**Product:** six-axis arc welding robot arm on its own stand

**Who needs it**
- Small fabricators and technical colleges that weld short runs of steel parts. They want one machine for teaching and for production.

**Volume and cost**
- 200 a year. A mid-priced product: cost matters, but not ahead of accuracy.

**Performance**
- Payload 6 kg, torch included, with its centre up to 230 mm from the wrist centre and 100 mm off the flange axis
- Reach 1,430 mm from the base axis to the wrist centre
- Speed: at least 200°/s on the three main axes, 380°/s in wrist roll and bend, 550°/s in twist
- Travel: base ±150°, wrist roll ±135°, bend ±120°, twist ±180°
- Repeatability 0.1 mm
- Holds its pose when power fails, and needs no homing after a shutdown

**Must work with**
- Our control cabinet: 220 V servo drives, 24 V brakes
- 350 A air-cooled torches that fit a 62 h7 spigot, eight M4 on a 56 mm circle and a 4 mm pin
- Their cable: 26 mm thick, bent no tighter than three times its thickness, and kept clear of work and clamps
- A 15 kg wire spool to ISO 544, 270 x 100 mm, carried on the machine

**Stand**
- Footprint within 1.6 x 1.1 m, on uneven workshop floors
- Robot's foot 600 to 750 mm above the floor
- Complete machine, with full spool, under 450 kg
- Stands free for teaching at reduced speed; may be anchored for full speed

**Environment**
- Indoors, with spatter and grinding dust

**Making it**
- We cut, machine, weld, paint and assemble. Regional suppliers cover castings, forgings, mouldings, extrusions, gears, heat treatment, printed parts and electronics; drives are bought.

# The design

**What the load asks of each joint**

The payload alone puts 6 × 9.81 × 0.23 = 13.5 N m on the wrist bend (J5), and 6 × 9.81 × 0.10 = 5.9 N m on the twist (J6). At the shoulder (J2), stretched out, it makes 6 × 9.81 × 1.5 = 88 N m. With the arm's own weight, feeder and cables I estimate 510 N m there, to be confirmed by weighing. The arm's own mass therefore decides the shoulder, and what rides on it needs care.

**Reach from three lengths**

J2 stands 160 mm in front of the base axis. The lower arm is 600 mm, and the wrist centre lies 640 mm along and 200 mm above the elbow (J3). Stretched, that gives 160 + 600 + √(640² + 200²) = 1,430 mm.

**Where the torch cable runs**

A cable strapped outside needs a loop at the wrist. At a radius of 78 mm, the loop stands 2 × 78 + 26 = 182 mm across, just where clamps are. I lead it through the arm instead: through the roll axis (J4), under the forearm's motor box and through a ring-shaped wrist. The flange bore is 44 mm, which leaves 9 mm round the cable.

This sizes J4's reducer by its bore, not its torque. From the middle outwards lie the 26 mm cable, a fixed guide of 32/36 mm, the wrist's four leads, and a liner of 49/53 mm. That needs the 55 mm bore of a size 32 strain wave unit.

**One-sided arm, motors at the joints**

A forked lower arm would need a second bearing, and a cheek that goes round the 244 mm long shoulder motor on the axis. I carry the arm on one side, on the reducer's own bearings. It leans inward, so the forearm comes back into the base axis's plane, 64 mm from the middle of J2's bearing.

A parallel link could move the elbow motor down to the shoulder. That motor weighs 3.3 kg and costs 3.3 × 9.81 × 0.6 = 19 N m at J2, too little to pay for rods and extra bearings.

The spool is different. With its hub it weighs 16.5 kg. On the elbow it would add 97 N m, and 607 N m exceeds J2's 600. It rides on the turret, and only the feeder sits on the elbow.

**Drives, axis by axis**

Motor torque is taken times ratio and efficiency.

- **J1:** 5.4 × 103.5 × 0.8 = 447 N m, under the reducer's 490. A motor on the axis would block the harness, so it stands 92 mm behind and turns a hollow cycloidal reducer through 22 and 70 teeth.
- **J2:** the motor gives 11.5 × 102.17 × 0.8 = 940 N m. The reducer's 600 governs, and the load takes 85 % of it. No balancer is needed.
- **J3:** 2.4 × 126 × 0.8 = 242 N m, against an estimated 170.
- **J4:** the unit's 43 N m governs; the payload asks 13.5.
- **J5:** 19 N m after drag, against about 15 with the wrist's own weight.
- **J6:** 0.32 × 38.9 × 0.8 = 10 N m, against 5.9.

J5 and J6 have their motors in the forearm. J6's drive crosses J5 on an 8 mm shaft, then a bevel pair and a 17 to 118 gear turn the flange. The large gear is split, and three springs of 65 N at 38 mm radius press its halves apart with 7.4 N m to take up play. Springs of 27 N would give 3 N m: 6 kg more than 50 mm off axis would overcome them, and free about 0.27 mm at 100 mm radius. Wire of 1 mm instead of 0.8 gives the force in the same slots, at 580 MPa. The teeth then carry 7.4 / 0.0472 = 157 N all the time, with some 700 MPa of contact pressure, which hardened flanks bear; the springs follow their wear.

**Links: iron low down, aluminium further out**

Base, turret and lower arm are ductile iron; elbow, forearm and wrist body are A356. An aluminium lower arm would relieve J2 by some 30 N m, but bend more than twice as far at the same section. The iron arm is a box about 124 x 75 mm with 7 mm walls. At J2's peak of 1,500 N m it sees about 20 MPa in bending, so stiffness governs.

At 200 a year, sand patterns pay and die-casting tools don't. Sand asks for draft, 3 mm of stock on machined faces, and cores for the hollows. Both joint seats of the lower arm are cut in one set-up, so the axes stay parallel.

**Smaller pieces**

Brackets and motor plates are laser-cut steel; flat covers are aluminium sheet. Flange, shafts and pulleys are turned. The large gears are 42CrMo4, hobbed and induction hardened; the pinions are case-hardened 16MnCr5. The liner is turned acetal and the torch guide printed PA12. Motors, reducers, belts, bearings, bevels, feeder and torch are bought.

**Stopping an overrun**

At J1 a turret tab meets a 20 mm pin in a clamped slide. The slide slips at 24 kN, and 24 kN × 29 mm absorbs the estimated 700 J within 35 mm of travel. Below 20 kN it would run out, so the slip force must be measured. Urethane buffers stop J2 and J3; whether their 12 mm of stroke takes the energy has to be worked out. J4 to J6 rely on the controller's limits.

**Leads that twist**

Twelve motor leads rise through J1 in a 40 mm tube and twist over about 0.7 m. Eight go on in a sleeve to a box on the elbow. The wrist's four end there at a coupling, so the torsion leads beyond it can be changed alone. Absolute encoders, with a battery board in the base, keep their count while the cabinet is off.

**The stand**

The platform is a 10 mm deck of 1,400 x 900 mm on 40 mm square tube, with a 600 mm pedestal. A 20 mm deck without rails would bring the machine to about 464 kg, over the limit.

The pedestal can also stand on the floor without the platform, and the robot's foot must still be 600 mm up; a 400 mm pedestal would miss that by 200. So the deck lies only 140 mm high, and one pedestal serves both. Its 273 x 8 mm tube has a bending stiffness of 12.3 million N m². J2's 510 N m tilt it by 510 × 0.568 / 12.3 million = 0.024 mrad, which is 0.03 mm at full reach.

Free-standing, 385 kg right themselves with at most 385 × 9.81 × 0.43 = 1,620 N m about the long row of feet. With the arm raised, a hard stop at J2 gives 1,500, and the arm's sideways push at J2, 1,180 mm above the floor, adds roughly as much again. So full speed needs the pedestal anchored to the floor. The drives therefore leave the works limited to reduced speed. Whoever anchors the pedestal raises that limit inside the cabinet, not at the pendant, and sets it back before the robot returns to its platform. Nothing on the machine senses the anchors, so the manual and a label in the cabinet's door must say this. A forgotten setting could still tip the machine. This stays open: full speed needs an anchor switch, and the buyer must say if the cabinet has a safe input for it.

**Assembly and service**

The stand is welded, and the pedestal's top is faced afterwards. Then come base and turret, lower arm, elbow, and the forearm with its bench-built wrist. The wrist's leads are threaded before the torch guide goes in; welding gear comes last. J1 to J3 have grease ports on both sides of their reducers. The J4 belt surrounds the cables, so changing it means pulling the torch cable and guide and unplugging the leads.

**Check against the brief**

- **Payload:** met by the torques above, if weighing confirms the 510 N m at J2.
- **Reach:** met, 1,430 mm.
- **Speed:** to be tested under load. The motors' top speeds allow 230, 234 and 230°/s on the main axes, 430 in roll and bend, 630 in twist. But lifting at full stretch at 200°/s (3.5 rad/s) takes 510 × 3.5 / 0.8 = 2,230 W from J2's 1,800 W motor, an overload that must stay short. At 380°/s J5 takes 15 × 6.6 / 0.9 + 0.36 × 50 × 6.6 = 230 W from its 150 W motor. Both motors' torque curves must be checked before release.
- **Travel:** met axis by axis: ±170° base for ±150°, ±155° roll for ±135°, ±135° bend for ±120°, ±205° twist for ±180°. The controller must bar some poses: beyond -135° at the base, the lowered arm can meet the connectors, and the wrist can reach the stand. The first lies within the ±150° asked: the connectors must move, or the buyer be asked to forgo those poses.
- **Repeatability:** missed. J1's 0.16 mm of tooth play is 0.16 / 70 / 32.54 × 1,430 = 0.10 mm at full reach, the whole target. These gears must be cut with half that play; whether run-out and heat allow it has to be worked out. At J6 the springs must press with over 5.9 / 3 / 0.038 = 52 N each to hold the payload without play in the split gear; they press with 65. The bevels' play still adds 0.04 / 15 / 6.94 × 100 = 0.04 mm, and J1's halved play 0.05 mm, so the sum with all reducers and belts has to be worked out.
- **Power failure:** every motor has a spring-applied brake; holding to be tested.
- **No homing:** met by the battery-backed absolute encoders, for about 2.4 Ah / 0.4 mA = 6,000 h off on an AA lithium cell.
- **Cabinet, torch and spool fit:** met; the motors run on 220 V and their brakes on 24 V. The flange has the 62 h7 spigot, eight M4 on 56 mm and 4 mm pin; the 50 mm hub takes the 270 x 100 mm spool. The speed limit is a setting in the drives; the anchor switch needs a safe input, which the buyer has yet to confirm.
- **Cable bend radius and clearance:** to be tested over the whole wrist travel; the cable lies open between the forearm's root and the wrist ring.
- **Footprint:** met, 1,420 x 920 mm of 1,600 x 1,100 over the feet, which are adjustable for uneven floors. Standing free at reduced speed is to be tested.
- **Foot height:** met, 740 mm on the platform, whose feet may raise it by 10 mm more, and 600 mm with the pedestal anchored straight to the floor.
- **Mass:** an estimated 385 kg, under the 450 kg limit; to be confirmed by weighing.
- **Dust and spatter:** seals and a greased labyrinth are provided; to be tested.
- **Cost:** not costed.

The change to J1's gears and the anchor switch are not yet in the model that follows, and hold up its release, as does the open choice about the connectors.

design.py (build123d, millimetres) builds the pieces and their assembly, and ends with product, the parts list, where each made piece names the folder of its shop programs. Its other words: bodies: what moves as one, the first standing still; joins: how the copies of a body hold; joints: a tree, each at 0 in the pose drawn; couples: gears, screws, belts and cables; cables: drawn only; order: each copy with the way it comes from, and how far; show: about six seconds of the product at work; yearly: how many are made in a year; spec: the ratings, loads, sizes and flows of such a product; drives: what moves each axis; tools: tool points with their payload. Part 1 of 5:

FILE: design.py
"""Six-axis hollow-wrist arc welding robot, 6 kg and 1430 mm reach, on its pedestal and platform."""

import functools
import math

from build123d import *


# ---------------------------------------------------------------- axes
SHOULDER_OUT, SHOULDER_UP = 160, 440  # J2 from J1 and from the robot's foot
ARM, ELBOW_UP, FOREARM, FLANGE = 600, 200, 640, 100  # J2 to J3, J3 to J4, on to J5, on to the tool flange
ARM_BACK, ELBOW_DOWN, WRIST_DOWN = 15, 41, 56
J1_RANGE, J2_RANGE, J3_RANGE = (-170, 170), (-155, 90), (-80, 150)
J4_RANGE, J5_RANGE, J6_RANGE = (-155, 155), (-135, 135), (-205, 205)

# ---------------------------------------------------------------- standard sizes
PITCH = {3: 0.5, 4: 0.7, 5: 0.8, 6: 1, 8: 1.25, 10: 1.5, 12: 1.75, 16: 2}
CLEAR = {3: 3.4, 4: 4.5, 5: 5.5, 6: 6.6, 8: 9, 10: 11, 12: 13.5, 16: 18}
HEAD = {3: (5.5, 2.5), 4: (7, 3), 5: (8.5, 4), 6: (10, 5), 8: (13, 6), 10: (16, 8), 12: (18, 10), 16: (24, 14)}  # ISO 4762: head, key
SINK = {3: 6, 4: 8, 5: 10, 6: 11, 8: 15, 10: 18, 12: 20, 16: 34}
DOWEL_L = {4: 12, 5: 12, 6: 14, 8: 16, 10: 20, 12: 28, 20: 30}
DRAFT, STOCK, LEAD_IN, PLAY, TIGHT, DRILL_POINT = 1.5, 3, 0.5, 0.02, 0.01, 140
EDGE_BREAK = 0.5  # on cut edges that a hand meets, where the piece is too large to be tumbled
ZERO_NOTCH, J2_NOTCH = (5, 2), (6, 10)  # width and depth; depth in turret and arm. At the zero of J2 to J6 two notches face each other across the joint, and take one gauge key
CLAMP_GAP = 0.2  # left where a cap or washer clamps, so that it bears on its work first
RING_CORD, RING_GROOVE, CARRIER_RINGS = 2, (2.8, 1.5), (74, 50)  # O-rings: groove width and depth; bore under the carrier of J1, and elsewhere
GREASE_PLUG, GREASE_WAY = (10, 8), 5  # M10 x 1 and its length; the passage behind it

# ---------------------------------------------------------------- platform and pedestal
# The platform is a stand for show and teaching; for work at full speed the pedestal is anchored to the floor.
DECK, DECK_T, DECK_TOP = (1400, 900), 10, 140
DECK_TIES = 280  # the square of holes for the gantry's screws, under the pedestal's foot
CROSS_RAILS, TUBE, TUBE_WALL, LEG_L, FOOT_PLATE, FOOT_PLATE_T = 190, 40, 3, 50, 50, 16
FOOT_D, FOOT_STUD = 60, 100
PLATE_T, PEDESTAL_H, PEDESTAL_FOOT, PEDESTAL_TOP = 15, 600, 600, 360
TOP_T, TOP_BLANK_T, TOP_ISLAND, TOP_TIES = 17, 20, 264, (230, 4)  # the top plate is faced after welding, but for its middle, which lies in the base's hollow and takes the fixture's screws
PEDESTAL_D, PEDESTAL_WALL, ANCHOR_SQUARE, JACK_HOLE_IN = 273, 8, 500, 36
BASE_SQUARE, BASE_DOWELS, BASE_DOWEL = 300, [(-115, -150), (115, 150)], 12

# ---------------------------------------------------------------- bought drives inside
# Servo motors: z = 0 is the flange, the shaft points up, the plugs lie toward -y.
MOTOR_130 = dict(side=130, body=172, length=244, cap=88, flange=12, pilot=110, spigot=5, circle=145, screw=8, screw_l=25, shaft=19, reach=45, key=6, end=6, plug=40, plug_out=112)
MOTOR_130_SHORT = {**MOTOR_130, "body": 150, "length": 222}
MOTOR_80 = dict(side=80, body=146, length=174, cap=76, flange=9, pilot=70, spigot=3, circle=90, screw=5, screw_l=20, shaft=19, reach=35, key=6, end=6, plug=18, plug_out=54)
MOTOR_60 = dict(side=60, body=106, length=136, cap=56, flange=8, pilot=50, spigot=3, circle=70, screw=4, screw_l=12, shaft=14, reach=30, key=5, end=0, plug=13, plug_out=39)
MOTOR_40 = dict(side=40, body=88, length=118, cap=36, flange=6, pilot=30, spigot=3, circle=46, screw=4, screw_l=10, shaft=8, reach=25, key=3, end=0, plug=0, plug_out=0)
MOTOR_40_LONG = {**MOTOR_40, "body": 100, "length": 130}
WRIST_PLUG, WRIST_PLUG_AT, WRIST_PLUG_X = (12, 15, 12), 18, (6.5, -6.5)  # power and encoder plug of the smallest motors: width, height and length; behind the flange; across it
RIBS, CAP_FINS = 6, 28  # grooves in each face of a motor, and round the cap of the largest
# Cycloidal reducers: z = 0 is the seat of the case's flange, the carrier's face looks up.
J1_UNIT = dict(flange=222, flange_t=22, pilot=186, below=12, above=48, circle=204, count=8, screw=10, carrier=150, face=60, out_circle=120, out_count=8, out_screw=12, dowel=10, ratio=32.54,
               input=72, bore=48, end=18, in_circle=60, in_count=6, in_screw=5)
J2_UNIT = dict(flange=183, flange_t=20, pilot=156, below=14, above=30, circle=170, count=16, screw=6, carrier=134, face=40, out_circle=108, out_count=9, out_screw=10, dowel=8, ratio=102.17, input=32, bore=32)
J3_UNIT = dict(flange=133, flange_t=20, pilot=113, below=22, above=32, circle=123, count=12, screw=5, carrier=98, face=44, out_circle=78, out_count=9, out_screw=8, dowel=6, ratio=126, input=32, bore=32)
INPUT_GEAR_WEB, SHAFT_SHOULDER, INPUT_SEAL, KEY_PROUD = 8, 9, (32, 46, 7), {3: 1.2, 5: 2, 6: 2.5}  # keys to DIN 6885, by their width: h9 in a hub's keyway of JS9
SEAL_RIM, SEAL_LIP = 0.1, 0.3  # a shaft seal to DIN 3760 presses by so much a side on its seat and on its shaft
# Strain wave units.
J4_UNIT = dict(flange=166, flange_t=14, pilot=136, below=32, above=22, circle=152, count=12, screw=6, carrier=118, face=30, out_circle=88, out_count=12, out_screw=5, dowel=5, ratio=50,
               input=68, bore=55, end=48, in_circle=61.5, in_count=6, in_screw=3)
J5_UNIT = dict(ring=92, ring_t=16, out_circle=84, pilot=70, back=22, circle=60, count=8, ratio=50, input=34, bore=21, end=30, in_circle=27.5, in_count=4, in_screw=3)
UNIT_GAP, THREAD_DEPTH = 0.4, 2.4  # their tapped holes, in diameters
# Toothed belts of 3 mm pitch: teeth on the motor, on the driven pulley and in the belt
J4_BELT, J5_BELT, J6_BELT = (48, 80, 159, 9), (30, 50, 200, 6), (20, 56, 246, 9)
BELT_PITCH, BELT_LAND, BELT_BACK, GROOVE_W, GROOVE_DEPTH, PULLEY_SPIGOT = 3, 0.38, 0.8, 2, 1.3, 3
MOTOR_PULLEY_HUBS = {J4_BELT: (30, 7, 4), J5_BELT: (20, 0, 3), J6_BELT: (18, 6, 3)}  # diameter, length and the set screw on the key
# Gears: module, teeth of the pinion and of the wheel.
J1_GEARS, BEVELS, J6_GEARS = (2, 22, 70), (1, 15, 30), (0.8, 17, 118)
BACKLASH = {J1_GEARS[0]: 0.04, BEVELS[0]: 0.02, J6_GEARS[0]: 0.08}  # by module: the share of it that each gear's teeth are thinned
# J6's output gear is split. Three springs of 65 N turn its halves against each other with 7.4 N m, so that they follow the run-out and the wear of the teeth without play.
SPLIT_CIRCLE, SPLIT_FLOAT, SPLIT_PIN, SPLIT_SLOT = 76, 0.05, (4, 10), 5  # of screws and springs; end play of the loose half; the springs' pins; width and depth of their slots
SPLIT_SCREW, SPLIT_GAUGE = (7, 1.8, 4, 4, 4.5), 3  # head, its height, shoulder, its length, thread; a pin through both halves holds their teeth in line while they are meshed
SPLIT_SPRING, SHAFT_SPRING = dict(wire=1, outer=4.5, active_coils=6, free_length=11.7, fitted_length=10), dict(wire=1, outer=10.5, active_coils=2, free_length=10.5, fitted_length=6.5)
BEVEL_FACE, BEVEL_HUBS = 5, {15: (6, 12, 22), 30: (10, 20, 20)}  # bore, hub and back of each bevel gear
BEVEL_PINS, TWIST_PIN = {15: (2, 10, 19), 30: (3, 20, 15.5)}, (2, 16, 133.5)  # spring pins through hub and shaft: diameter, length and level

# ---------------------------------------------------------------- base: z from the robot's foot, y to the rear
DRUM_R, DRUM_TOP, DRUM_WALL, LUG_H, LUG_R = 159, 157, 10, 36, 24
DATUM_FACE, DATUM_SPANS = 175, [(-158, -118), (118, 158)]  # a milled flat on each left foot, to line the robot up by: along x; from and to along y
BASE_DECK, BASE_HUB, BASE_HUB_R = (88, 100), (82, 106), 86
BASE_DRAINS, TURRET_DRAINS, DRAIN_D = (230, 8), (270, (42, 158, 282, 335)), 9  # on a circle: so many, or at these angles; they also take the fixture's screws
BOX_HALF, BOX_BACK, BOX_TOP, BOX_WALL = 82, 226, 124, 12  # connector box
PANEL_T, PANEL_SCREWS = 4, [(x, z) for x in (-74, 74) for z in (16, 60, 104)]
SOCKETS, SOCKET_CUT, SOCKET_SCREWS = [(-40, 61), (40, 61)], (35, 62), [(u, v) for u in (-16, 16) for v in (-41.5, 41.5)]  # heavy-duty connectors, size 10 B
SOCKET_LEVER = 57  # their width over the locking lever
BOARD, BOARD_AT, BOARD_SCREWS, BOARD_T, STANDOFF_L = (38, 84), (0, 61), [(u, v) for u in (-14, 14) for v in (-37, 37)], 1.6, 10
CELL_AT = (-8, 26)
CELL_PEGS = [(CELL_AT[0] - 6, CELL_AT[1] - 49.2), (CELL_AT[0] + 6, CELL_AT[1] - 2.75)]  # of a Keystone 2460 holder
# J1's stop, which the turret's tab meets 1 degree past the range. Its pin stands in a slide that two screws clamp with 40 kN each: the slide slips at 24 kN, half of what bends
# the pin, and takes the 700 J of arm, payload and rotor at full speed in 29 mm. It is pushed back, or taken off, from behind.
STOP_PIN, STOP_PIN_AT, STOP_PIN_Z, STOP_SLEEVE = 20, 175, (148, 159), 26
STOP_SLIDE_T, STOP_TRAVEL, STOP_SLOT_W, STOP_SCREWS = 20, 35, 15, [(-30, 204), (30, 204)]
STOP_SEAT, STOP_PAD, STOP_WASHER = STOP_PIN_Z[0] - STOP_SLIDE_T, 48, (13, 35, 5)
SIGHT_HOLE, EARTH_AT = (14, 100, 58), (50, 67.5)  # the earth screw under the hub: radius and angle
BASE_CLIP, BASE_CLIP_SEAT, FOOT_BUSH = (0, -137), 48, (34, 14)  # the harness is held here, and slides in the bush at the cable tube's foot: bore and length
J1_SUMP, J1_DRAIN, J1_DRAIN_D = (70, 3), (-21, 22, 91), 8  # the old grease leaves under the reducer: the sump's diameter and depth; where its passage begins
J1_DRAIN_STEP, J1_DRAIN_FACE = -80, -154  # along x, where the passage widens and where its plug sits
J1_ZERO_PIN, J1_ZERO_AT, J1_ZERO_BOSS = 6, (-74, 160), 146  # at the zero of J1 a gauge pin goes through the turret's disc into the base
CABLE_TUBE, TUBE_SEAL, TUBE_BUSH = dict(d=45, bore=40, flange=80, flange_t=5, circle=66, top=232), (45, 55, 7), (50, 6)

# ---------------------------------------------------------------- turret: the same frame as the base
J1_SEAT, DISC_R, DISC_Z, FLOOR_TOP, WALL_R, WALL_T = 160, 185, (161, 182), 170, 166, 11
STOP_TAB = 150  # the ring is cast down to the tab, so that the casting stands on it
J1_RING_R, J1_RING_TOP, DOME_R, DOME_TOP, GEAR_ROOM_R, GEAR_ROOM_TOP = 116, 193, 88, 224, 78, 211
J1_MOTOR_SEAT, J1_MESH = 232, (187, 203)
J1_MOTOR_AT = J1_GEARS[0] * (J1_GEARS[1] + J1_GEARS[2]) / 2
HEAD_R, J2_MOTOR_SEAT, HEAD_FACE, J2_SEAT = 98, 14, 84, 54  # seats to the robot's right of J1
HEAD_TOP = SHOULDER_UP + HEAD_R + 5
DOME_PORT, HEAD_PORT, HEAD_PORT_FACE = (48, 10), (-35, SHOULDER_UP + 30), -63  # grease ports of J1 and J2 on the motor's side of the reducer
STOP_POST, STOP_POST_TOP = (-106, -70, -33, 6), 324  # meets the arm's rear buffer 3 degrees past the range of J2
STOP_BOSS = (30, 28)  # on the channel's pad, for the arm's front buffer: diameter and length
HEAD_ROWS = [(0, 24), (84, 24), (HEAD_R, 44), (HEAD_R, HEAD_FACE + STOCK), (0, HEAD_FACE + STOCK)]
NECK_OUTLINE = [(-156, 176, 10), (-68, 176, 10), (-SHOULDER_OUT + 14, SHOULDER_UP, 80), (-SHOULDER_OUT, SHOULDER_UP - 6, 80), (-320, 250, -150)]
NECK_X, NECK_WALL = (-65, -17), 12  # the neck is a closed box
NECK_ROOM, NECK_WINDOW = [(-144, 150, 8), (-80, 150, 8), (-82, 324, 8), (-160, 324, 8)], (250, 300)  # its hollow, and the core's window in its back
NECK_GUSSET = [(-60, 276, 4), (-60, 338, 4), (-112, 276, 4)]  # in x and z, on the channel's front wall
NECK_BRACE = [(-24, -68, 8), (81, -130, 8)]  # a web from the neck's back to the wall
RIM_SLOPES = [((0, 0, 324), (0.4, 0.14, 1)), ((0, -20, 281), (0, 0.52, 1)), ((-24, 0, 340), (-1, 0, 0))]  # planes that trim the wall: a point and the normal
CHANNEL_X, CHANNEL_Y, CHANNEL_Z, CHANNEL_WALL = (-215, -56), (-95, 10), (198, 280), 8
CHANNEL_HOLE = (-186, 260)  # tapped in its front wall, for a user's clip
HARNESS_BRACKET, HARNESS_SCREWS = dict(w=52, t=3, foot=17, rise=60, reach=36, hole=40), [(-9, -15), (-9, 15)]
HARNESS_GRIP, HARNESS_SEAT, GROMMET_L = 88, 224, 14  # where J1's twist ends, along x; the bracket's seat
TURRET_CLIP, TURRET_CLIP_SEAT, TURRET_CLIP_TURN = (-51, -8), 230, 12  # holds the harness where its sleeve begins
# Three eyebolts M12 to DIN 580 lift the robot, with J2 at 40 and J3 at -80 and without its spool, by upright slings from a spreader
LIFT_EYES, LIFT_BOSS_R = [(88, -78, DOME_TOP), (136, 62, 260), (-197, -31, CHANNEL_Z[1])], 16
CONDUIT_SCREWS, CONDUIT_SEAT, CONDUIT_HOLE = [(-198, 14), (-174, 14)], 283, 32
SPOOL_PAD, SPOOL_PAD_W, SPOOL_PAD_SCREWS = 178, 70, [(y, z) for y in (16, 54) for z in (204, 240)]

# ---------------------------------------------------------------- lower arm: x from J2 to J3, z to the robot's right
ARM_ROWS = [(10, 86, 87, 114), (55, 84, 87, 137), (95, 76, 85, 157), (130, 66, 80, 158), (175, 62, 77, 156), (250, 62, 73, 150), (380, 62, 66, 141), (485, 62, 60, 136), (540, 66, 59, 124), (595, 71, 59, 97)]  # x, half width, inner and outer face
ARM_WALL, ARM_EDGE, ARM_HOLLOW = 7, 11, (78, 534)
J2_HUB, J3_HUB = (93, 86, 118), (75, 58, 100)  # radius, inner and outer face
J2_BOLT_SEAT, J3_BOLT_SEAT = (134, 110), (100, 82)  # recess for the screw heads: diameter and floor
HUB_WELL = (30, 6)  # cast in the middle of each seat, where the grease gathers at its port: diameter and depth
ZERO_PAD, ZERO_PAD_FACE = (-14, 14, 90, 112), -HEAD_R  # carries J2's notch, level with the turret's head
ARM_HOLES, ARM_HOLE_D, ARM_SPARE_HOLE = (236, 394), 20, (514, 0)
ARM_SLOTS, ARM_SLOT_W = [(118, 224), (400, 492)], 42  # the harness's way in and out
ARM_PADS = [(154, 58, 54, 20, 67), (458, 68, 50, 0, 52)]  # x, length, width, turn, face
BUFFER, BUFFER_SEATS = (28, 24, 4), [(150, 88, "-Y", -84), (150, 88, "+Y", 84), (468, 66, "-Y", -72), (506, 66, "+Y", 84)]  # diameter, height and floor; x, z, side, seat
BUFFER_PAST = 1  # the two front buffers meet their stops flat, so many degrees past the range
BUFFER_HOLE = (5, 14)  # in the side of each buffer's boss: diameter, and how far under the seat
ARM_CLIPS, SLEEVE_CLIPS = [(262, 155), (350, 149)], [(112, 162), (505, 137)]  # x and seat of the clips for the welding cable and for the harness

# ---------------------------------------------------------------- elbow: origin on J3, x along the forearm, y up, z to the robot's right
J3_MOTOR_SEAT, ELBOW_HUB_R, ELBOW_HUB_FACE, J3_SEAT, ELBOW_SIDE = -30, 82, 56, 22, 46
BARREL_R, BARREL_REAR_R, BARREL_WALL, BARREL_BACK, BARREL_FRONT, J4_SEAT = 100, 92, 6, 86, 235, 164
ELBOW_NECK = [(0, 0, ELBOW_HUB_R - 2), (222, 116, 10), (222, 170, 10), (110, 170, 10), (88, 112, -12), (-8, 90, 10)]
ELBOW_POCKET, ELBOW_WEB, BARREL_BLEND = [(104, 22, 8), (176, 84, 8), (78, 84, 8)], (-21, -12), 10  # the neck is hollowed from both sides, down to this web
LUG_ANGLE, LUG_FRONT, LUG_HALF, LUG_CORNER, LUG_RIM, BELT_ROOM = 34, 122, 55, 28, 10, 111
J4_PLATE_SEAT, J4_PLATE_T, J4_PLATE_SLOTS, J4_BELT_AT = 118, 5, (22, 38), 101
SIDE_BOX, SIDE_BOX_FACE, SIDE_BOX_FLOOR, SIDE_BOX_WALL = (104, 214, 146, 254), 142, 104, 9
SIDE_BOX_HOLES = [(218, 122, 34), (176, 122, 28)]  # for the sleeve and the motor leads, whose plugs pass: y, z and diameter
COUPLING_AT, COUPLING_SEAT, COUPLING_SCREW = (162, 123), 251, 33  # the wrist's leads plug in on top of the side box: x and z; y; its screws from the middle
COUPLING, COUPLING_FLANGE, COUPLING_PITCH = (55, 18, 8), (74, 22, 3), 13  # length, width and depth
ANGLED_OUTLET = (7, 12)  # where a lead leaves its plug on the coupling: above the socket and beside it
ELBOW_LANES, ELBOW_LANE_R = (270, 90, 0, 180), 6.4  # the angle of each lead of J3 and J4 in the second hole
ELBOW_STOP = [(162, 110, 6), (86, 122, -6), (74, 143, 6), (59, 139, 6), (65, 101, -5), (56, 87, 8), (122, 86, -6)]  # its toe and its horn meet the arm's buffers past the two ends of J3; a heel roots the horn in the neck
ELBOW_TOE_HALF, ELBOW_TOE_R = 13, 5  # half of the toe's flat, and its corners
ELBOW_PORT_Z = -3  # grease port of J3 on the motor's side of the reducer
FEEDER_SEAT, FEEDER_BRACKET_SCREWS = 97, [(x, z) for x in (4, 44) for z in (-10, 24)]
J4_GAP, COVER_T = 1, 3  # the forearm's disc runs so near the barrel's bore, as a greased labyrinth against dust
J4_PADS, J4_PAD_HALF, J4_PAD_FACE = (220, 253), 13, -102  # they carry J4's zero notches: from the barrel's to the forearm's end

# ---------------------------------------------------------------- forearm: x along J4, from J3
ROOT_END, ROOT_FLOOR, ROOT_DISC, ROOT_FACE = 190, 208, 237, 280
ROOT_ROOM = [(0, 184), (23.5, 184), (23.5, ROOT_FLOOR + 2), (53, ROOT_FLOOR + 2), (54, 234), (60, 240), (80, 242), (84, 246), (84, 255), (68, 272), (68, 284), (0, 284)]
ROOT_HUB_R, ROOT_HUB = 62, (196, 226)  # the hub inside the barrel; from and to along x
# The wrist's four leads twist through J4 side by side, between the liner and the torch cable's guide.
LINER = dict(d=53, bore=49, flange=63, flange_t=3, rear=87, front=212)
TORCH_GUIDE = dict(d=36, bore=32, flange=80, flange_t=4, spigot=56, circle=68, notch=22, front=240)
WRIST_LEAD_D, WRIST_LEAD_PITCH = 4.5, 4.8
ROOT_PLATE = [(60, 76, 22), (-56, 76, 22), (-56, -80, 22), (60, -80, 22)]  # corners in y and z
CABLE_COVER_SCREWS, CABLE_COVER_T, CABLE_COVER_SEAT, CABLE_COVER_HOLE = [(62, -78), (-58, -78), (-64, 52)], 10, 4, 44
CABLE_COVER = [(70, 54, 12), (-66, 54, 12), *ROOT_PLATE[2:]]
FUNNEL = [(19, 11), (25, 11), (28, 6), (35, 11), (47, 12), (55, 17), (62, 17), (64, 8)]  # radius and height
BEAM = [(294, 88, 30), (296, -32, 30), (442, -276, -250), (FOREARM, 0, 52), (420, 38, 80)]
BEAM_IN, BEAM_FACE, BEAM_RIM, BEAM_FLOOR, BEAM_STEP, BEAM_SHELF = 68, 114, 11, 75, 540, 107
MOTOR_BOX = [(-60, 303, 450, 448, 57, 126), (10, 301, 455, 448, 53, 123), (44, 300, 462, 448, 52, 121), (60, 300, 474, 449, 49, 120), (72, 300, 500, 451, 36, 119), (84, 300, 516, 452, 24, 117)]  # z, back, front below and above, bottom, top
BOX_HOLE, MOTOR_BOX_WALL = (348, 91, 20), 5
WRIST_MOTOR_Y, WRIST_MOTOR_SEATS, WRIST_PLATE, WRIST_PLATE_SLOTS, WRIST_WINDOW = (85, 80), (102, 108), (61, 44, 4), (26, 14), 44  # J6's belt passes under the shaft of J5's motor
LEAD_CLIP, LEAD_CLIP_SEAT = (304, -16), 82  # holds the wrist's leads beyond J4
WRIST_RELIEF_R, FOREARM_HUB_FACE, J5_SCREW_SEAT, J5_BELT_AT, J6_BELT_AT = 86, 79, 105, 114, 126.5
J5_INPUT_HOLE, J5_RECESS = 42, (91, 102.5)  # the hole round the reducer's input, and the two floors of the cast recess
SIDE_COVER_ROWS = [(111, 0, 52), (122, 1.5, 49.5), (131, 6, 43), (139, 13, 31), (144, 21, 18)]  # z, inset, radius at the wrist
SIDE_COVER_ROOM, SIDE_COVER_SEAT, SIDE_COVER_COUNT = [(110, 11, 41), (122, 11.8, 39.5), (130, 13.5, 36.5), (136, 18, 29), (140, 25, 18)], 120, 10

# ---------------------------------------------------------------- wrist: origin at the wrist centre, x along J6, z along J5
WRIST_DISC_R, WRIST_DISC, J5_FACE, WRIST_SCREW_SEAT = 52, (57, 78), 76, 63
WRIST_SCREW_ANGLES = [78.75 + 22.5 * k for k in range(10)]
RING_R, RING_TOP, RING_FACE, CASE_PLATE_T, BEARING_RING_END, CAP_END = 57, 28, 60, 3, 76, 94
GEAR_CASE = [(0, 0, RING_R), (24, 70, 8), (-24, 70, 8)]  # in y and z
WRIST_PLUGS, PLUG, PLUG_HEAD = [(47, 11, 54), (-2, 46, 24)], (6, 5), (10, 2.5)  # grease inlets: x, z and their seat in y; each plug tightens on its collar
BEVEL_VENT, GEAR_VENT = (-2, 46, -24), (0, -38)  # vents of the two rooms
BEVEL_BOX, BEVEL_BOX_FACE, BEVEL_ROOM = [(-22, -15, 11), (36, -15, 11), (36, 15, 11), (-22, 15, 11)], 32, (-16, 22, 17.5, 70.5)
BEVEL_COVER_SCREWS, BEVEL_COVER_T = [(-24, -16), (-24, 16), (10, -22), (10, 22)], 2
PINION_AT = J6_GEARS[0] * (J6_GEARS[1] + J6_GEARS[2]) / 2
GEAR_ROOM, J6_MESH, PINION_BEARINGS, KEEPER_SCREWS, QUILL_BEARINGS = (98, 43), (44, 56), (24, 34), [(-12.2, 60), (12.2, 60)], (77, 115)
J6_BEARING_AT, CAP_SCREW_SEAT, TOOL_SCREW_SEAT, TOOL_PILOT, ADAPTER_SCREW_SEAT, GEAR_NECK_END = 66, 86, 89, 2, 108, 31
J6_PULLEY_END, J6_PULLEY_HUB, J6_SPLIT = 136, 16, sum(J6_MESH) / 2
RING_CIRCLE, LOBE_SCREWS = 105, [(-21, 69), (21, 69)]
J6_BEARING, J6_TOP_SEAL, J6_SEAL, QUILL_BEARING, PINION_BEARING = (60, 90, 13), (50, 60, 5), (70, 82, 6), (8, 16, 5), (10, 22, 6)
QUILL = dict(d=20, bore=14, flange=30, flange_t=3)
TOOL = dict(spigot=62, bore=44, circle=56, count=8, thread=9, pin=4, pin_depth=8, gear_circle=52)
ADAPTER_D, ADAPTER_END, TORCH_CIRCLE = 84, 114, 66
NECK_START, NECK_BEND, NECK_ANGLE, NECK_END, NOZZLE_L = 335, (368, 80), 35, 120, 76

# ---------------------------------------------------------------- welding gear
FEEDER_AT, FEEDER_BRACKET_T, FEEDER_FEET = (-170, 186), 8, [(x, z) for x in (-240, -100) for z in (-74, 12)]
FEEDER_BRACKET = [(42, 24, 12), (-248, 14, 14), (-248, -76, 14), (-92, -76, 14), (42, -10, 12)]  # corners in x and z
FEEDER_HALF, FEEDER_MOTOR_D, FEEDER_MOTOR_Z, FEEDER_KNOBS, FEEDER_OUTLET = 105, 160, (-100, -135), (78, -28), 150
SPOOL_AT, SPOOL_D, SPOOL_W, SPOOL_BORE = (100, 373), 270, 100, 50.5
SPOOL_HUB, DRIVE_PIN = 50, (9, 44.5, 12)  # for spools to ISO 544: the hub; diameter, radius and length of its pin
SPOOL_BRACKET_T, SPOOL_BRACKET_OUT, SPOOL_BRACKET_KNEE, SPOOL_BRACKET_BEND, SPOOL_BRACKET_FOOT = 8, 36, 268, 35, 186
GUARD_R, GUARD_T, GUARD_W, GUARD_GAP = 160, 3, 124, (-12, 88)
GUIDE_ANGLE, GUIDE_R, GUIDE_W, GUIDE_T, GUIDE_L, GUIDE_HOLES, GUIDE_GLAND = 20, 180, 40, 6, 140, (80, 116), 12
GUIDE_SIDE, EYELET = 96, (16, 8, 2)  # the gland's axis touches the half-used coil; its ceramic bell mouth: diameter, length and throat
HUB_D, HUB_SCREWS, GUARD_CIRCLE, SPOOL_IN = 60, [(-20, 0), (20, 0)], 76, 18
CONDUIT_T, CONDUIT_W, CONDUIT_KNEE, CONDUIT_END, CONDUIT_BEND, GLAND_AT = 6, 48, 256, 340, 45, 312  # along the blank, from J1
WELD_CABLE_D, TORCH_CABLE_D, SLEEVE_D, WIRE_LINER_D, GLAND_L = 20, 26, 28, 6, 15
WELD_CLIP, SLEEVE_CLIP = (WELD_CABLE_D, 22, 2), (SLEEVE_D, 33, 2)  # cable, its distance from the screw, and the band

# ---------------------------------------------------------------- harness: each lead's diameter and its place in its bundle
TURRET_LEADS = [(9, -1.1, 9.4), (6, 6.5, 8.8), (9, -8.6, 4), (6, 9.6, 3.4)]  # power and encoder of J1 and of J2
ARM_LEADS = [(7, -7.5, 0), (6, 3.3, 7), (6, -1.4, 3), (5, 8.2, 0.9), (4.5, -4.2, -6.6), (4.5, 1.1, -7.2), (4.5, -1, -3), (4.5, 4, -3.6)]  # of J3 to J6
ARM_BUNDLE_AT = (0, -4)  # where these eight lie beside the first four
COUPLING_LEADS = (3, 2, 1, 0)  # which of the last four goes to each way of the coupling


# ================================================================ shapes that the pieces share
UP = (Align.CENTER, Align.CENTER, Align.MIN)
CENTRE = [(0, 0)]
FEATURES = []  # what the machines cut, in the order in which the last piece was modelled


def polar(r, angle, about=(0, 0)):
    return about[0] + r * math.cos(math.radians(angle)), about[1] + r * math.sin(math.radians(angle))


def angle_of(place):
    return math.degrees(math.atan2(place[1], place[0]))


def bolt_circle(d, count, start=0, about=(0, 0)):
    return [polar(d / 2, start + 360 * k / count, about) for k in range(count)]


def square(side):
    return [(x * side / 2, y * side / 2) for x, y in ((1, 1), (-1, 1), (-1, -1), (1, -1))]


def spot(axis, uv, level):
    """The point at that level along the axis; uv are its other two coordinates, in the order x, y, z."""
    place = list(uv)
    place.insert("XYZ".index(axis[-1]), level)
    return Vector(*place)


def heading(way):
    return spot(way, (0, 0), -1 if way[0] == "-" else 1)


def oblong(u0, u1, v0, v1, r):
    return [(u1 - r, v1 - r, r), (u0 + r, v1 - r, r), (u0 + r, v0 + r, r), (u1 - r, v0 + r, r)]


def inset(corners, by):
    return [(u, v, r - by) for u, v, r in corners]


def outline(corners, axis="Z", level=0):
    """A wire drawn taut anticlockwise round circles (u, v, radius); a negative radius is a hollow."""
    if len(corners) == 1:
        return Wire.make_circle(corners[0][2], Plane(spot(axis, corners[0][:2], level), z_dir=heading(axis)))
    after = corners[1:] + corners[:1]
    normals = [math.degrees(math.atan2(b[1] - a[1], b[0] - a[0]) - math.acos((a[2] - b[2]) / math.dist(a[:2], b[:2]))) for a, b in zip(corners, after)]
    on = lambda c, angle: spot(axis, polar(c[2], angle, c), level)
    edges = []
    for k, (here, there) in enumerate(zip(corners, after)):
        turn = (normals[k] - normals[k - 1]) % 360 - 360 * (here[2] < 0)
        edges.append(Edge.make_three_point_arc(*(on(here, normals[k - 1] + turn * f) for f in (0, 0.5, 1))))
        edges.append(Edge.make_line(on(here, normals[k]), on(there, normals[k])))
    return Wire(edges)


def prism(corners, axis, start, end, draft=0, edge=0):
    """The outline extruded along the axis. It narrows from start by the draft, and its far edge is rounded."""
    sketch, way = Face(outline(corners, axis, start)), spot(axis, (0, 0), end - start)
    sketch = sketch if sketch.normal_at().dot(way) > 0 else -sketch
    solid = Solid.extrude(sketch, way)
    if draft:
        sides = [f for f in solid.faces() if abs(f.normal_at().dot(way)) < 1e-6]
        solid = solid.draft(sides, Plane(spot(axis, (0, 0), start), z_dir=way), draft)
    return solid.fillet(edge, solid.faces().sort_by(Axis((0, 0, 0), way))[-1].edges()) if edge else solid


def revolved(rows, axis="Z", at=(0, 0)):
    """A round body from rows (radius, level); a third number chamfers that corner."""
    points = []
    for before, row, after in zip(rows[-1:] + rows, rows, rows[1:] + rows[:1]):
        corner = Vector(*row[:2])
        points += [corner + (Vector(*other[:2]) - corner).normalized() * row[2] for other in (before, after)] if len(row) > 2 else [corner]
    section = Face(Wire.make_polygon([spot(axis, (at[0] + p.X, at[1]), p.Y) for p in points]))
    return Solid.revolve(section, 360, Axis(spot(axis, at, 0), heading(axis)))


def rod(d, axis, start, end, at=(0, 0)):
    return Solid.make_cylinder(d / 2, abs(end - start), Plane(spot(axis, at, min(start, end)), z_dir=heading(axis[-1])))


def blend(part, radius):
    """Fillets the seams that the last added body made."""
    fillet(part.edges(Select.NEW), radius)


def eased(rows, steps):
    """Rows at even steps on curves that pass through the given ones and never overshoot them."""
    rates = [[(v - u) / (b[0] - a[0]) for u, v in zip(a, b)] for a, b in zip(rows, rows[1:])]
    slopes = [rates[0], *([2 * p * q / (p + q) if p * q > 0 else 0 for p, q in zip(a, b)] for a, b in zip(rates, rates[1:])), rates[-1]]
    out = []
    for x in steps:
        k = max([0] + [i for i in range(len(rows) - 1) if rows[i][0] <= x])
        h = rows[k + 1][0] - rows[k][0]
        t = (x - rows[k][0]) / h
        out.append([(1 + 2 * t) * (1 - t) ** 2 * a + t * (1 - t) ** 2 * h * p + t * t * (3 - 2 * t) * b + t * t * (t - 1) * h * q for a, b, p, q in zip(rows[k], rows[k + 1], slopes[k], slopes[k + 1])])
    return out


def steps(start, end, count):
    return [start + (end - start) * k / count for k in range(count + 1)]


# ---------------------------------------------------------------- machined features; way is the side that the tool comes from
def cut(kind, solids, **sizes):
    FEATURES.append(dict(kind=kind, **sizes))
    add(solids, mode=Mode.SUBTRACT)


def under(way, level, depth):
    return level + depth * (1 if way[0] == "-" else -1)


def point_of(d):
    return d / 2 / math.tan(math.radians(DRILL_POINT / 2))


def face_off(way, level):
    cut("face", prism(oblong(-900, 900, -900, 900, 10), way, level, under(way, level, -20)), way=way, floor=level)


def pocket(way, corners, mouth, floor):
    cut("pocket", prism(corners, way, floor, mouth), way=way, corners=corners, mouth=mouth, floor=floor)


def bore(way, d, mouth, floor, at=CENTRE, fit=False):
    """A round pocket; one that fits has a lead-in."""
    lip = [(d / 2, under(way, mouth, LEAD_IN)), (d / 2 + LEAD_IN, mouth)] if fit else [(d / 2, mouth)]
    cut("bore", [revolved([(0, floor), (d / 2, floor), *lip, (0, mouth)], way, p) for p in at], way=way, d=d, mouth=mouth, floor=floor, at=at, fit=fit)


def trench(way, inner, outer, mouth, floor, at=(0, 0)):
    cut("trench", revolved([(inner / 2, floor), (outer / 2, floor), (outer / 2, mouth), (inner / 2, mouth)], way, at), way=way, inner=inner, outer=outer, mouth=mouth, floor=floor, at=[at])


def drill(way, at, d, mouth, end, flat=False):
    tip = end if flat else under(way, end, point_of(d))
    cut("sink" if flat else "drill", [revolved([(0, tip), (d / 2, end), (d / 2, mouth), (0, mouth)], way, p) for p in at], way=way, d=d, mouth=mouth, floor=end, at=at)


def tap(way, at, size, mouth, depth, pitch=None):
    """Tapped holes, drilled three pitches deeper than their thread."""
    pitch = pitch or PITCH[size]
    core, end, floor = size - pitch, under(way, mouth, depth), under(way, mouth, depth + 3 * pitch)
    rows = [(0, under(way, floor, point_of(core))), (core / 2, floor), (core / 2, end), (size / 2, end), (size / 2, mouth), (0, mouth)]
    cut("tap", [revolved(rows, way, p) for p in at], way=way, d=size, pitch=pitch, mouth=mouth, end=end, floor=floor, at=at)


def ream(way, at, d, mouth, depth):
    core, end, floor = d - 0.2, under(way, mouth, depth), under(way, mouth, depth + 1)
    rows = [(0, under(way, floor, point_of(core))), (core / 2, floor), (core / 2, end), (d / 2, end), (d / 2, mouth), (0, mouth)]
    cut("ream", [revolved(rows, way, p) for p in at], way=way, d=d, core=core, mouth=mouth, end=end, floor=floor, at=at)


def break_edge(plate, way, corners, level, window=False):
    """Chamfers the outline, or the window, of a plate's face at that level."""
    FEATURES.append(dict(kind="edge", way=way, corners=corners, mouth=level, floor=under(way, level, EDGE_BREAK), window=window))
    face = plate.faces().filter_by(Axis.Z).filter_by_position(Axis.Z, level - PLAY, level + PLAY).sort_by(SortBy.AREA)[-1]
    chamfer((face.inner_wires().sort_by(SortBy.LENGTH)[-1] if window else face.outer_wire()).edges(), EDGE_BREAK)


def break_rim(d, level, at, start):
    """Chamfers half of the rim of a recess in a cast face that looks along +Z, anticlockwise from that angle."""
    corners = ((d / 2, level - LEAD_IN), (d / 2 + LEAD_IN, level), (d / 2, level))
    section = Face(Wire.make_polygon([(*polar(r, start, at), z) for r, z in corners]))
    cut("rim", Solid.revolve(section, 180, Axis((*at, 0), (0, 0, 1))), way="+Z", d=d, mouth=level, floor=level - LEAD_IN, at=[at], start=start)


def turned(rows):
    FEATURES.append(dict(kind="turn", rows=rows))
    add(revolved(rows))


def neutral(r, t):
    """Where in the thickness of a bend the length stays as it was."""
    return 0.38 if r <= t else 0.43 if r <= 3 * t else 0.5


def bend_zone(x, angle, r, t):
    """Where a bend begins and ends in the blank, its axis, and where it takes what lies beyond."""
    half = math.radians(abs(angle)) * (r + neutral(r, t) * t) / 2
    hinge = Axis((x - half, 0, t + r if angle > 0 else -r), (0, -angle, 0))
    return x - half, x + half, hinge, Pos(hinge.position) * Rot(0, -angle, 0) * Pos(-hinge.position) * Pos(-2 * half, 0, 0)


def sheet(flat, t, bends=()):
    """A blank on z = 0, bent across x at each (x, angle, radius); what lies before the first bend stays flat."""
    FEATURES.append(dict(kind="sheet", flat=flat.face(), t=t, bends=bends))
    band = lambda x0, x1: (flat.face() & Face(Wire.make_polygon([(x0, -999), (x1, -999), (x1, 999), (x0, 999)]))).face()
    place, start, solids = Location(), -999, []
    for x, angle, r in bends:
        first, last, hinge, beyond = bend_zone(x, angle, r, t)
        across = band(first, last).bounding_box()
        section = Face(Wire.make_polygon([(first, y, z) for y, z in ((across.min.Y, 0), (across.max.Y, 0), (across.max.Y, t), (across.min.Y, t))]))
        solids += [place * Solid.extrude(band(start, first), (0, 0, t)), place * Solid.revolve(section, abs(angle), hinge)]
        place, start = place * beyond, last
    add([*solids, place * Solid.extrude(band(start, 999), (0, 0, t))])


def tooth_angle(module, teeth, r):
    """Half the angle that an involute tooth of 20 degrees spans at that radius."""
    pitch, involute = module * teeth / 2, lambda a: math.tan(a) - a
    base = pitch * math.cos(math.radians(20))
    return (math.pi / 2 - BACKLASH[module]) / teeth + involute(math.radians(20)) - involute(math.acos(min(base / r, 1)))


def hob(module, teeth, start, end):
    """Cuts the gaps of a spur gear that has a tooth on +x."""
    pitch = module * teeth / 2
    root, tip = pitch - 1.25 * module, pitch + module
    foot = max(root, pitch * math.cos(math.radians(20)))
    on = lambda r, k, side: Vector(*polar(r, math.degrees(2 * math.pi * k / teeth + side * tooth_angle(module, teeth, r))), start)
    edges = []
    for k in range(teeth):
        edges += [Edge.make_three_point_arc(*(on(r, k, side) for r in (foot, pitch, tip))) for side in (-1, 1)]
        edges += [Edge.make_line(on(tip, k, -1), on(tip, k, 1)), Edge.make_line(on(root, k, 1), on(root, k + 1, -1))]
        edges += [Edge.make_line(on(root, k, side), on(foot, k, side)) for side in (-1, 1) if foot > root]
    gaps = Face(outline([(0, 0, tip + 1)], "Z", start), [Wire(edges)])
    cut("hob", Solid.extrude(gaps, (0, 0, end - start)), module=module, teeth=teeth, start=start, end=end)


def pulley_d(teeth):
    return teeth * BELT_PITCH / math.pi - 2 * BELT_LAND


def belt_grooves(teeth, way, mouth, floor):
    """The grooves of a pulley, one of them on +x."""
    root, r = pulley_d(teeth) / 2 - GROOVE_DEPTH, GROOVE_W / 2
    groove = prism([(root + r, 0, r), (root + 3 * r, 0, r)], "Z", mouth, floor)
    cut("grooves", [groove.rotate(Axis.Z, 360 * k / teeth) for k in range(teeth)], way=way, d=pulley_d(teeth), count=teeth, mouth=mouth, floor=floor)


def motor_screws(motor, about=(0, 0), turn=0):
    return bolt_circle(motor["circle"], 4, 45 + turn, about)


def pilot_bore(way, d, mouth, floor, at=(0, 0)):
    """H7, for the h7 spigot of a motor or reducer."""
    bore(way, d, mouth, floor, [at], fit=True)


def zero_notch(way, start, end, level, depth=ZERO_NOTCH[1]):
    pocket(way, [(*start, ZERO_NOTCH[0] / 2), (*end, ZERO_NOTCH[0] / 2)], level, under(way, level, depth))


def ring_groove(way, d, level, at=(0, 0)):
    trench(way, d, d + 2 * RING_GROOVE[0], level, under(way, level, RING_GROOVE[1]), at)


def motor_seat(way, motor, level, at):
    """Pilot, O-ring groove and tapped holes for a servo motor's flange."""
    pilot_bore(way, motor["pilot"], level, under(way, level, motor["spigot"] + 1), at)
    ring_groove(way, ring_bore(motor), level, at)
    tap(way, motor_screws(motor, at), motor["screw"], level, motor["screw_l"] - motor["flange"] + 2)


def seal_seat(way, motor, level, at):
    """For the lip seal on an input gear, behind the pilot of its motor."""
    shoulder = under(way, level, SHAFT_SHOULDER + INPUT_SEAL[2])
    bore(way, INPUT_SEAL[1], under(way, level, motor["spigot"] + 1), shoulder, [at], fit=True)
    bore(way, INPUT_SEAL[1] - 4, shoulder, under(way, shoulder, 4), [at])


def grease_port(way, at, mouth, end, d=GREASE_WAY):
    drill(way, [at], d, mouth, end)
    tap(way, [at], GREASE_PLUG[0], mouth, GREASE_PLUG[1] + 3, pitch=1)


def ring_bore(motor):
    return motor["pilot"] + 4


def case_screws(unit, about=(0, 0)):
    return bolt_circle(unit["circle"], unit["count"], 180 / unit["count"], about)


def carrier_screws(unit, about=(0, 0)):
    """The forearm leaves out the hole that lies behind its motor box."""
    return bolt_circle(unit["out_circle"], unit["out_count"], 0, about)[unit is J4_UNIT:]


def carrier_dowel(unit, about=(0, 0)):
    return [polar(unit["out_circle"] / 2, 0 if unit is J4_UNIT else 180 / unit["out_count"], about)]


def input_screws(unit):
    return bolt_circle(unit["in_circle"], unit["in_count"])


def belt_centres(belt):
    """The distance at which the belt is taut on its two pulleys."""
    small, large = (n * BELT_PITCH / (2 * math.pi) for n in belt[:2])
    centres = belt[2] * BELT_PITCH / 2
    for _ in range(9):
        lean = math.asin((large - small) / centres)
        centres = (belt[2] * BELT_PITCH - math.pi * (small + large) - 2 * lean * (large - small)) / (2 * math.cos(lean))
    return centres


J4_AXIS, J2_AXIS, J5_AXIS = (ELBOW_UP, 0), (-SHOULDER_OUT, SHOULDER_UP), (FOREARM, 0)
LUG_WAY = 270 - LUG_ANGLE  # from J4 to its motor, in the elbow's y and z
J4_MOTOR_AT = polar(belt_centres(J4_BELT), LUG_WAY, J4_AXIS)
J5_WAY, J6_WAY = (180 - math.degrees(math.asin(y / belt_centres(belt))) for y, belt in zip(WRIST_MOTOR_Y, (J5_BELT, J6_BELT)))  # from J5 to the wrist motors
J5_MOTOR_AT, J6_MOTOR_AT = polar(belt_centres(J5_BELT), J5_WAY, J5_AXIS), polar(belt_centres(J6_BELT), J6_WAY, J5_AXIS)
WRIST_MOTORS = list(zip((J5_MOTOR_AT, J6_MOTOR_AT), WRIST_MOTOR_SEATS))
ON_J2 = Location(Plane((0, *J2_AXIS), (0, -1, 0), (-1, 0, 0)))
# Where the faces of the front buffers stand when they meet the turret and the elbow; each looks along its -y.
J2_BUFFER, J3_BUFFER = (Pos(x, level - BUFFER[1], z) for x, z, side, level in BUFFER_SEATS if side == "-Y")
J2_STOP = ON_J2 * Rot(0, 0, 90 + J2_RANGE[0] - BUFFER_PAST) * J2_BUFFER
J3_STOP = Rot(0, 0, 90 - J3_RANGE[0] + BUFFER_PAST) * Pos(-ARM, 0, 0) * J3_BUFFER
ELBOW_TOE = [(p.X, p.Y, ELBOW_TOE_R) for p in ((J3_STOP * Pos(x, -ELBOW_TOE_R, 0)).position for x in (ELBOW_TOE_HALF, -ELBOW_TOE_HALF))]


def on_lug(out, across):
    return polar(across, LUG_WAY + 90, polar(out, LUG_WAY, J4_MOTOR_AT))


def round_beam(by):
    """Places at even steps round the forearm's rim, so far inside its edge."""
    rim, along = outline(inset(BEAM, BEAM_RIM / 2)), [(k + 0.2) / SIDE_COVER_COUNT for k in range(SIDE_COVER_COUNT)]
    places = [rim.position_at(t) + rim.tangent_at(t).rotate(Axis.Z, 90) * (by - BEAM_RIM / 2) for t in along]
    return [(round(p.X, 1), round(p.Y, 1)) for p in places]


LUG = [(*J4_AXIS, BARREL_REAR_R + 1), (*on_lug(LUG_HALF - LUG_CORNER, LUG_CORNER - LUG_HALF), LUG_CORNER), (*on_lug(LUG_HALF - LUG_CORNER, LUG_HALF - LUG_CORNER), LUG_CORNER)]
BELT_COVER_SCREWS = [polar(BARREL_REAR_R - 4, LUG_WAY + a, J4_AXIS) for a in (80, 147, 213, 280)] + [on_lug(LUG_HALF - 11.7, s * (LUG_HALF - 11.7)) for s in (-1, 1)]
J4_PLATE = oblong(-35, 45, -45, 45, 14)
J4_PLATE_SCREWS = [(a * J4_PLATE_SLOTS[0], b * J4_PLATE_SLOTS[1]) for a in (-1, 1) for b in (-1, 1)]
WRIST_PLATE_SCREWS = [(a * WRIST_PLATE_SLOTS[0], b * WRIST_PLATE_SLOTS[1]) for a in (-1, 1) for b in (-1, 1)]
SIDE_BOX_SCREWS = [(x, y) for x in (SIDE_BOX[0] + 9.5, SIDE_BOX[1] - 9.5) for y in (SIDE_BOX[2] + 9.5, SIDE_BOX[3] - 9.5)]
COUPLING_SCREWS, COUPLING_WAYS = [(-COUPLING_SCREW, 0), (COUPLING_SCREW, 0)], [(1.5 - k) * COUPLING_PITCH for k in range(4)]
TORCH_GUIDE_SCREWS = bolt_circle(TORCH_GUIDE["circle"], 3, 30)
SIDE_COVER_SCREWS = round_beam(BEAM_RIM / 2)
ARM_CLIP_SEATS = [(x, WELD_CLIP[1], seat) for x, seat in ARM_CLIPS] + [(x, SLEEVE_CLIP[1], seat) for x, seat in SLEEVE_CLIPS]
HARNESS_FOOT = (HARNESS_GRIP + HARNESS_BRACKET["reach"], 0)
HARNESS_POSTS = [(HARNESS_FOOT[0] - u, v) for u, v in HARNESS_SCREWS]

SLEEVE_START = polar(SLEEVE_CLIP[1], TURRET_CLIP_TURN - 90, TURRET_CLIP)
SPLIT_SCREWS, SPLIT_PINS, SPLIT_GAUGE_AT = bolt_circle(SPLIT_CIRCLE, 3), bolt_circle(SPLIT_CIRCLE, 3, 60), [polar(SPLIT_CIRCLE / 2, 30)]
SPLIT_TURN = math.degrees(4 * BACKLASH[J6_GEARS[0]] / J6_GEARS[2])  # between the output gear's halves, when both bear on the pinion
RING_SCREWS = bolt_circle(RING_CIRCLE, 8, 22.5)
WRIST_SCREWS = [polar(J5_UNIT["out_circle"] / 2, a) for a in WRIST_SCREW_ANGLES]


TOOL_HOLES = bolt_circle(TOOL["circle"], TOOL["count"])
TOOL_PIN, *GEAR_SCREWS = [polar(TOOL["gear_circle" if k % 4 else "circle"] / 2, 22.5 + 45 * k) for k in (0, 1, 2, 3, 5, 6, 7)]
TORCH_SCREWS, GUARD_SCREWS = bolt_circle(TORCH_CIRCLE, 4, 45), bolt_circle(GUARD_CIRCLE, 3)
LEGS = [(x * (DECK[0] - TUBE) / 2, y * (DECK[1] - TUBE) / 2) for x, y in square(2)]


def moved_by(points, by):
    return [(u + by[0], v + by[1], *rest) for u, v, *rest in points]


# ================================================================ castings: each as it leaves the sand, then machined
@functools.cache
def base_skin():
    lug = BASE_SQUARE / 2
    with BuildPart() as skin:
        add(prism([(0, 0, DRUM_R)], "Z", -STOCK, DRUM_TOP + STOCK, DRAFT))
        for turn in (0, 90, 180, 270):  # feet
            add(prism([(lug, lug, LUG_R), (66, 116, 36), (116, 66, 36)], "Z", -STOCK, LUG_H + 2, 3, 4).rotate(Axis.Z, turn))
            blend(skin, 5)
        add([prism(oblong(lug, DATUM_FACE + STOCK + 1, *span, 4), "Z", -STOCK, LUG_H - 2, DRAFT) for span in DATUM_SPANS])
        add(prism(oblong(-52, 52, -DRUM_R - 1, -120, 16), "Z", -STOCK, DRUM_TOP - 12, DRAFT, 4))  # flat at the front
        add(prism(oblong(-BOX_HALF - 3, BOX_HALF + 3, 100, BOX_BACK + STOCK + 2, 6), "Z", -STOCK, BOX_TOP, DRAFT, 2))
        add(prism(oblong(-STOP_PAD, STOP_PAD, DRUM_R - 18, BOX_BACK - 2, 8), "Z", BOX_TOP - 2, STOP_SEAT + STOCK, 3, 2))
        add(prism([(*J1_ZERO_AT, 8)], "Z", BOX_TOP - 4, J1_ZERO_BOSS, 3, 1))
        add(prism([(0, 0, DRUM_R - DRUM_WALL - 3)], "Z", DRUM_TOP + STOCK + 1, BASE_DECK[1], 2, 8), mode=Mode.SUBTRACT)  # well of the reducer
        add(prism([(0, 0, BASE_HUB_R)], "Z", BASE_DECK[1] - 1, BASE_HUB[1] + STOCK, 8))
        blend(skin, 3)
    return skin.part


@functools.cache
def base_room():
    with BuildPart() as room:
        add(prism([(0, 0, DRUM_R - DRUM_WALL)], "Z", -STOCK - 1, BASE_DECK[0], DRAFT, 8))
        add(prism([(0, 0, BASE_HUB_R)], "Z", BASE_DECK[0] + 1, BASE_HUB[0] - STOCK, 20), mode=Mode.SUBTRACT)
        blend(room, 4)
        add(prism([(*BASE_CLIP, 11), (0, -DRUM_R, 13)], "Z", BASE_DECK[0] + 1, BASE_CLIP_SEAT, 2), mode=Mode.SUBTRACT)  # seat of the harness's clip
        add(prism(oblong(-DRUM_R, -60, J1_DRAIN[1] - 10, J1_DRAIN[1] + 10, 5), "Z", BASE_DECK[0] + 1, BASE_HUB[0] - 1, 8, 2), mode=Mode.SUBTRACT)  # rib round the grease passage
        half = BOX_HALF - BOX_WALL - 2
        add(prism(oblong(-half, half, 14, BOX_TOP - BOX_WALL - 4, 6), "Y", BOX_BACK + STOCK + 3, DRUM_R + 2, 0, 4))
        add(prism(oblong(-half + 5, half - 5, 19, BASE_DECK[0] - 12, 8), "Y", 110, DRUM_R + 4))  # way through the drum
    return room.part


def make_base():
    with BuildPart() as base:
        add(base_skin())
        add(base_room(), mode=Mode.SUBTRACT)
        drill("+Z", bolt_circle(*BASE_DRAINS), DRAIN_D, BASE_DECK[1], BASE_DECK[0] - 1)
        drill("-Y", [SIGHT_HOLE[1:]], SIGHT_HOLE[0], -135, -100)
        tap("-Z", [BASE_CLIP], 6, BASE_CLIP_SEAT, 13)
        face_off("-Z", 0)
        bore("-Z", 2 * BASE_HUB_R - 26, BASE_HUB[0] - 5, BASE_HUB[0])
        bore("-Z", CABLE_TUBE["d"], BASE_HUB[0], BASE_HUB[1] + 4, fit=True)
        ring_groove("-Z", CARRIER_RINGS[1], BASE_HUB[0])
        tap("-Z", [*bolt_circle(CABLE_TUBE["circle"], 4), polar(*EARTH_AT)], 5, BASE_HUB[0], 9)
        drill("-Z", square(BASE_SQUARE), CLEAR[16], 0, LUG_H + 3)
        ream("-Z", BASE_DOWELS, BASE_DOWEL, 0, 16)
        for start, end in DATUM_SPANS:
            pocket("-Z", oblong(DATUM_FACE, DATUM_FACE + 24, start - 12, end + 12, 11), 0, LUG_H)
        face_off("+Z", DRUM_TOP)
        bore("+Z", 2 * BASE_HUB_R + 4, BASE_HUB[1] + 5, BASE_HUB[1])
        pilot_bore("+Z", J1_UNIT["carrier"], BASE_HUB[1], J1_SEAT - J1_UNIT["face"])
        ring_groove("+Z", CARRIER_RINGS[0], J1_SEAT - J1_UNIT["face"])
        bore("+Z", J1_SUMP[0], J1_SEAT - J1_UNIT["face"], J1_SEAT - J1_UNIT["face"] - J1_SUMP[1])
        drill("+Z", [J1_DRAIN[:2]], J1_DRAIN_D, J1_SEAT - J1_UNIT["face"] - J1_SUMP[1], J1_DRAIN[2] - J1_DRAIN_D / 2)
        drill("+Z", carrier_screws(J1_UNIT), CLEAR[12], J1_SEAT - J1_UNIT["face"], BASE_HUB[0] - 1)
        ream("+Z", carrier_dowel(J1_UNIT), J1_UNIT["dowel"], J1_SEAT - J1_UNIT["face"], 11)
        drill("+Z", square(BASE_SQUARE), SINK[16], LUG_H + 4, LUG_H, flat=True)
        pocket("+Z", oblong(-STOP_PAD - 12, STOP_PAD + 12, DRUM_R - 1.5, BOX_BACK + 12, 11), STOP_SEAT + 5, STOP_SEAT)
        tap("+Z", STOP_SCREWS, 12, STOP_SEAT, STOP_SEAT - BOX_TOP + BOX_WALL + 8)
        ream("+Z", [J1_ZERO_AT], J1_ZERO_PIN, J1_ZERO_BOSS, 12)
        face_off("+Y", BOX_BACK)
        tap("+Y", PANEL_SCREWS, 4, BOX_BACK, 9)
        tap("-X", [J1_DRAIN[1:]], GREASE_PLUG[0], J1_DRAIN_FACE - 2, GREASE_PLUG[1] + 4, pitch=1)
        drill("-X", [J1_DRAIN[1:]], GREASE_PLUG[0] - 1, J1_DRAIN_FACE + 10, J1_DRAIN_STEP)
        drill("-X", [J1_DRAIN[1:]], J1_DRAIN_D - 1, J1_DRAIN_STEP, J1_DRAIN[0] - 1)
    return base.part
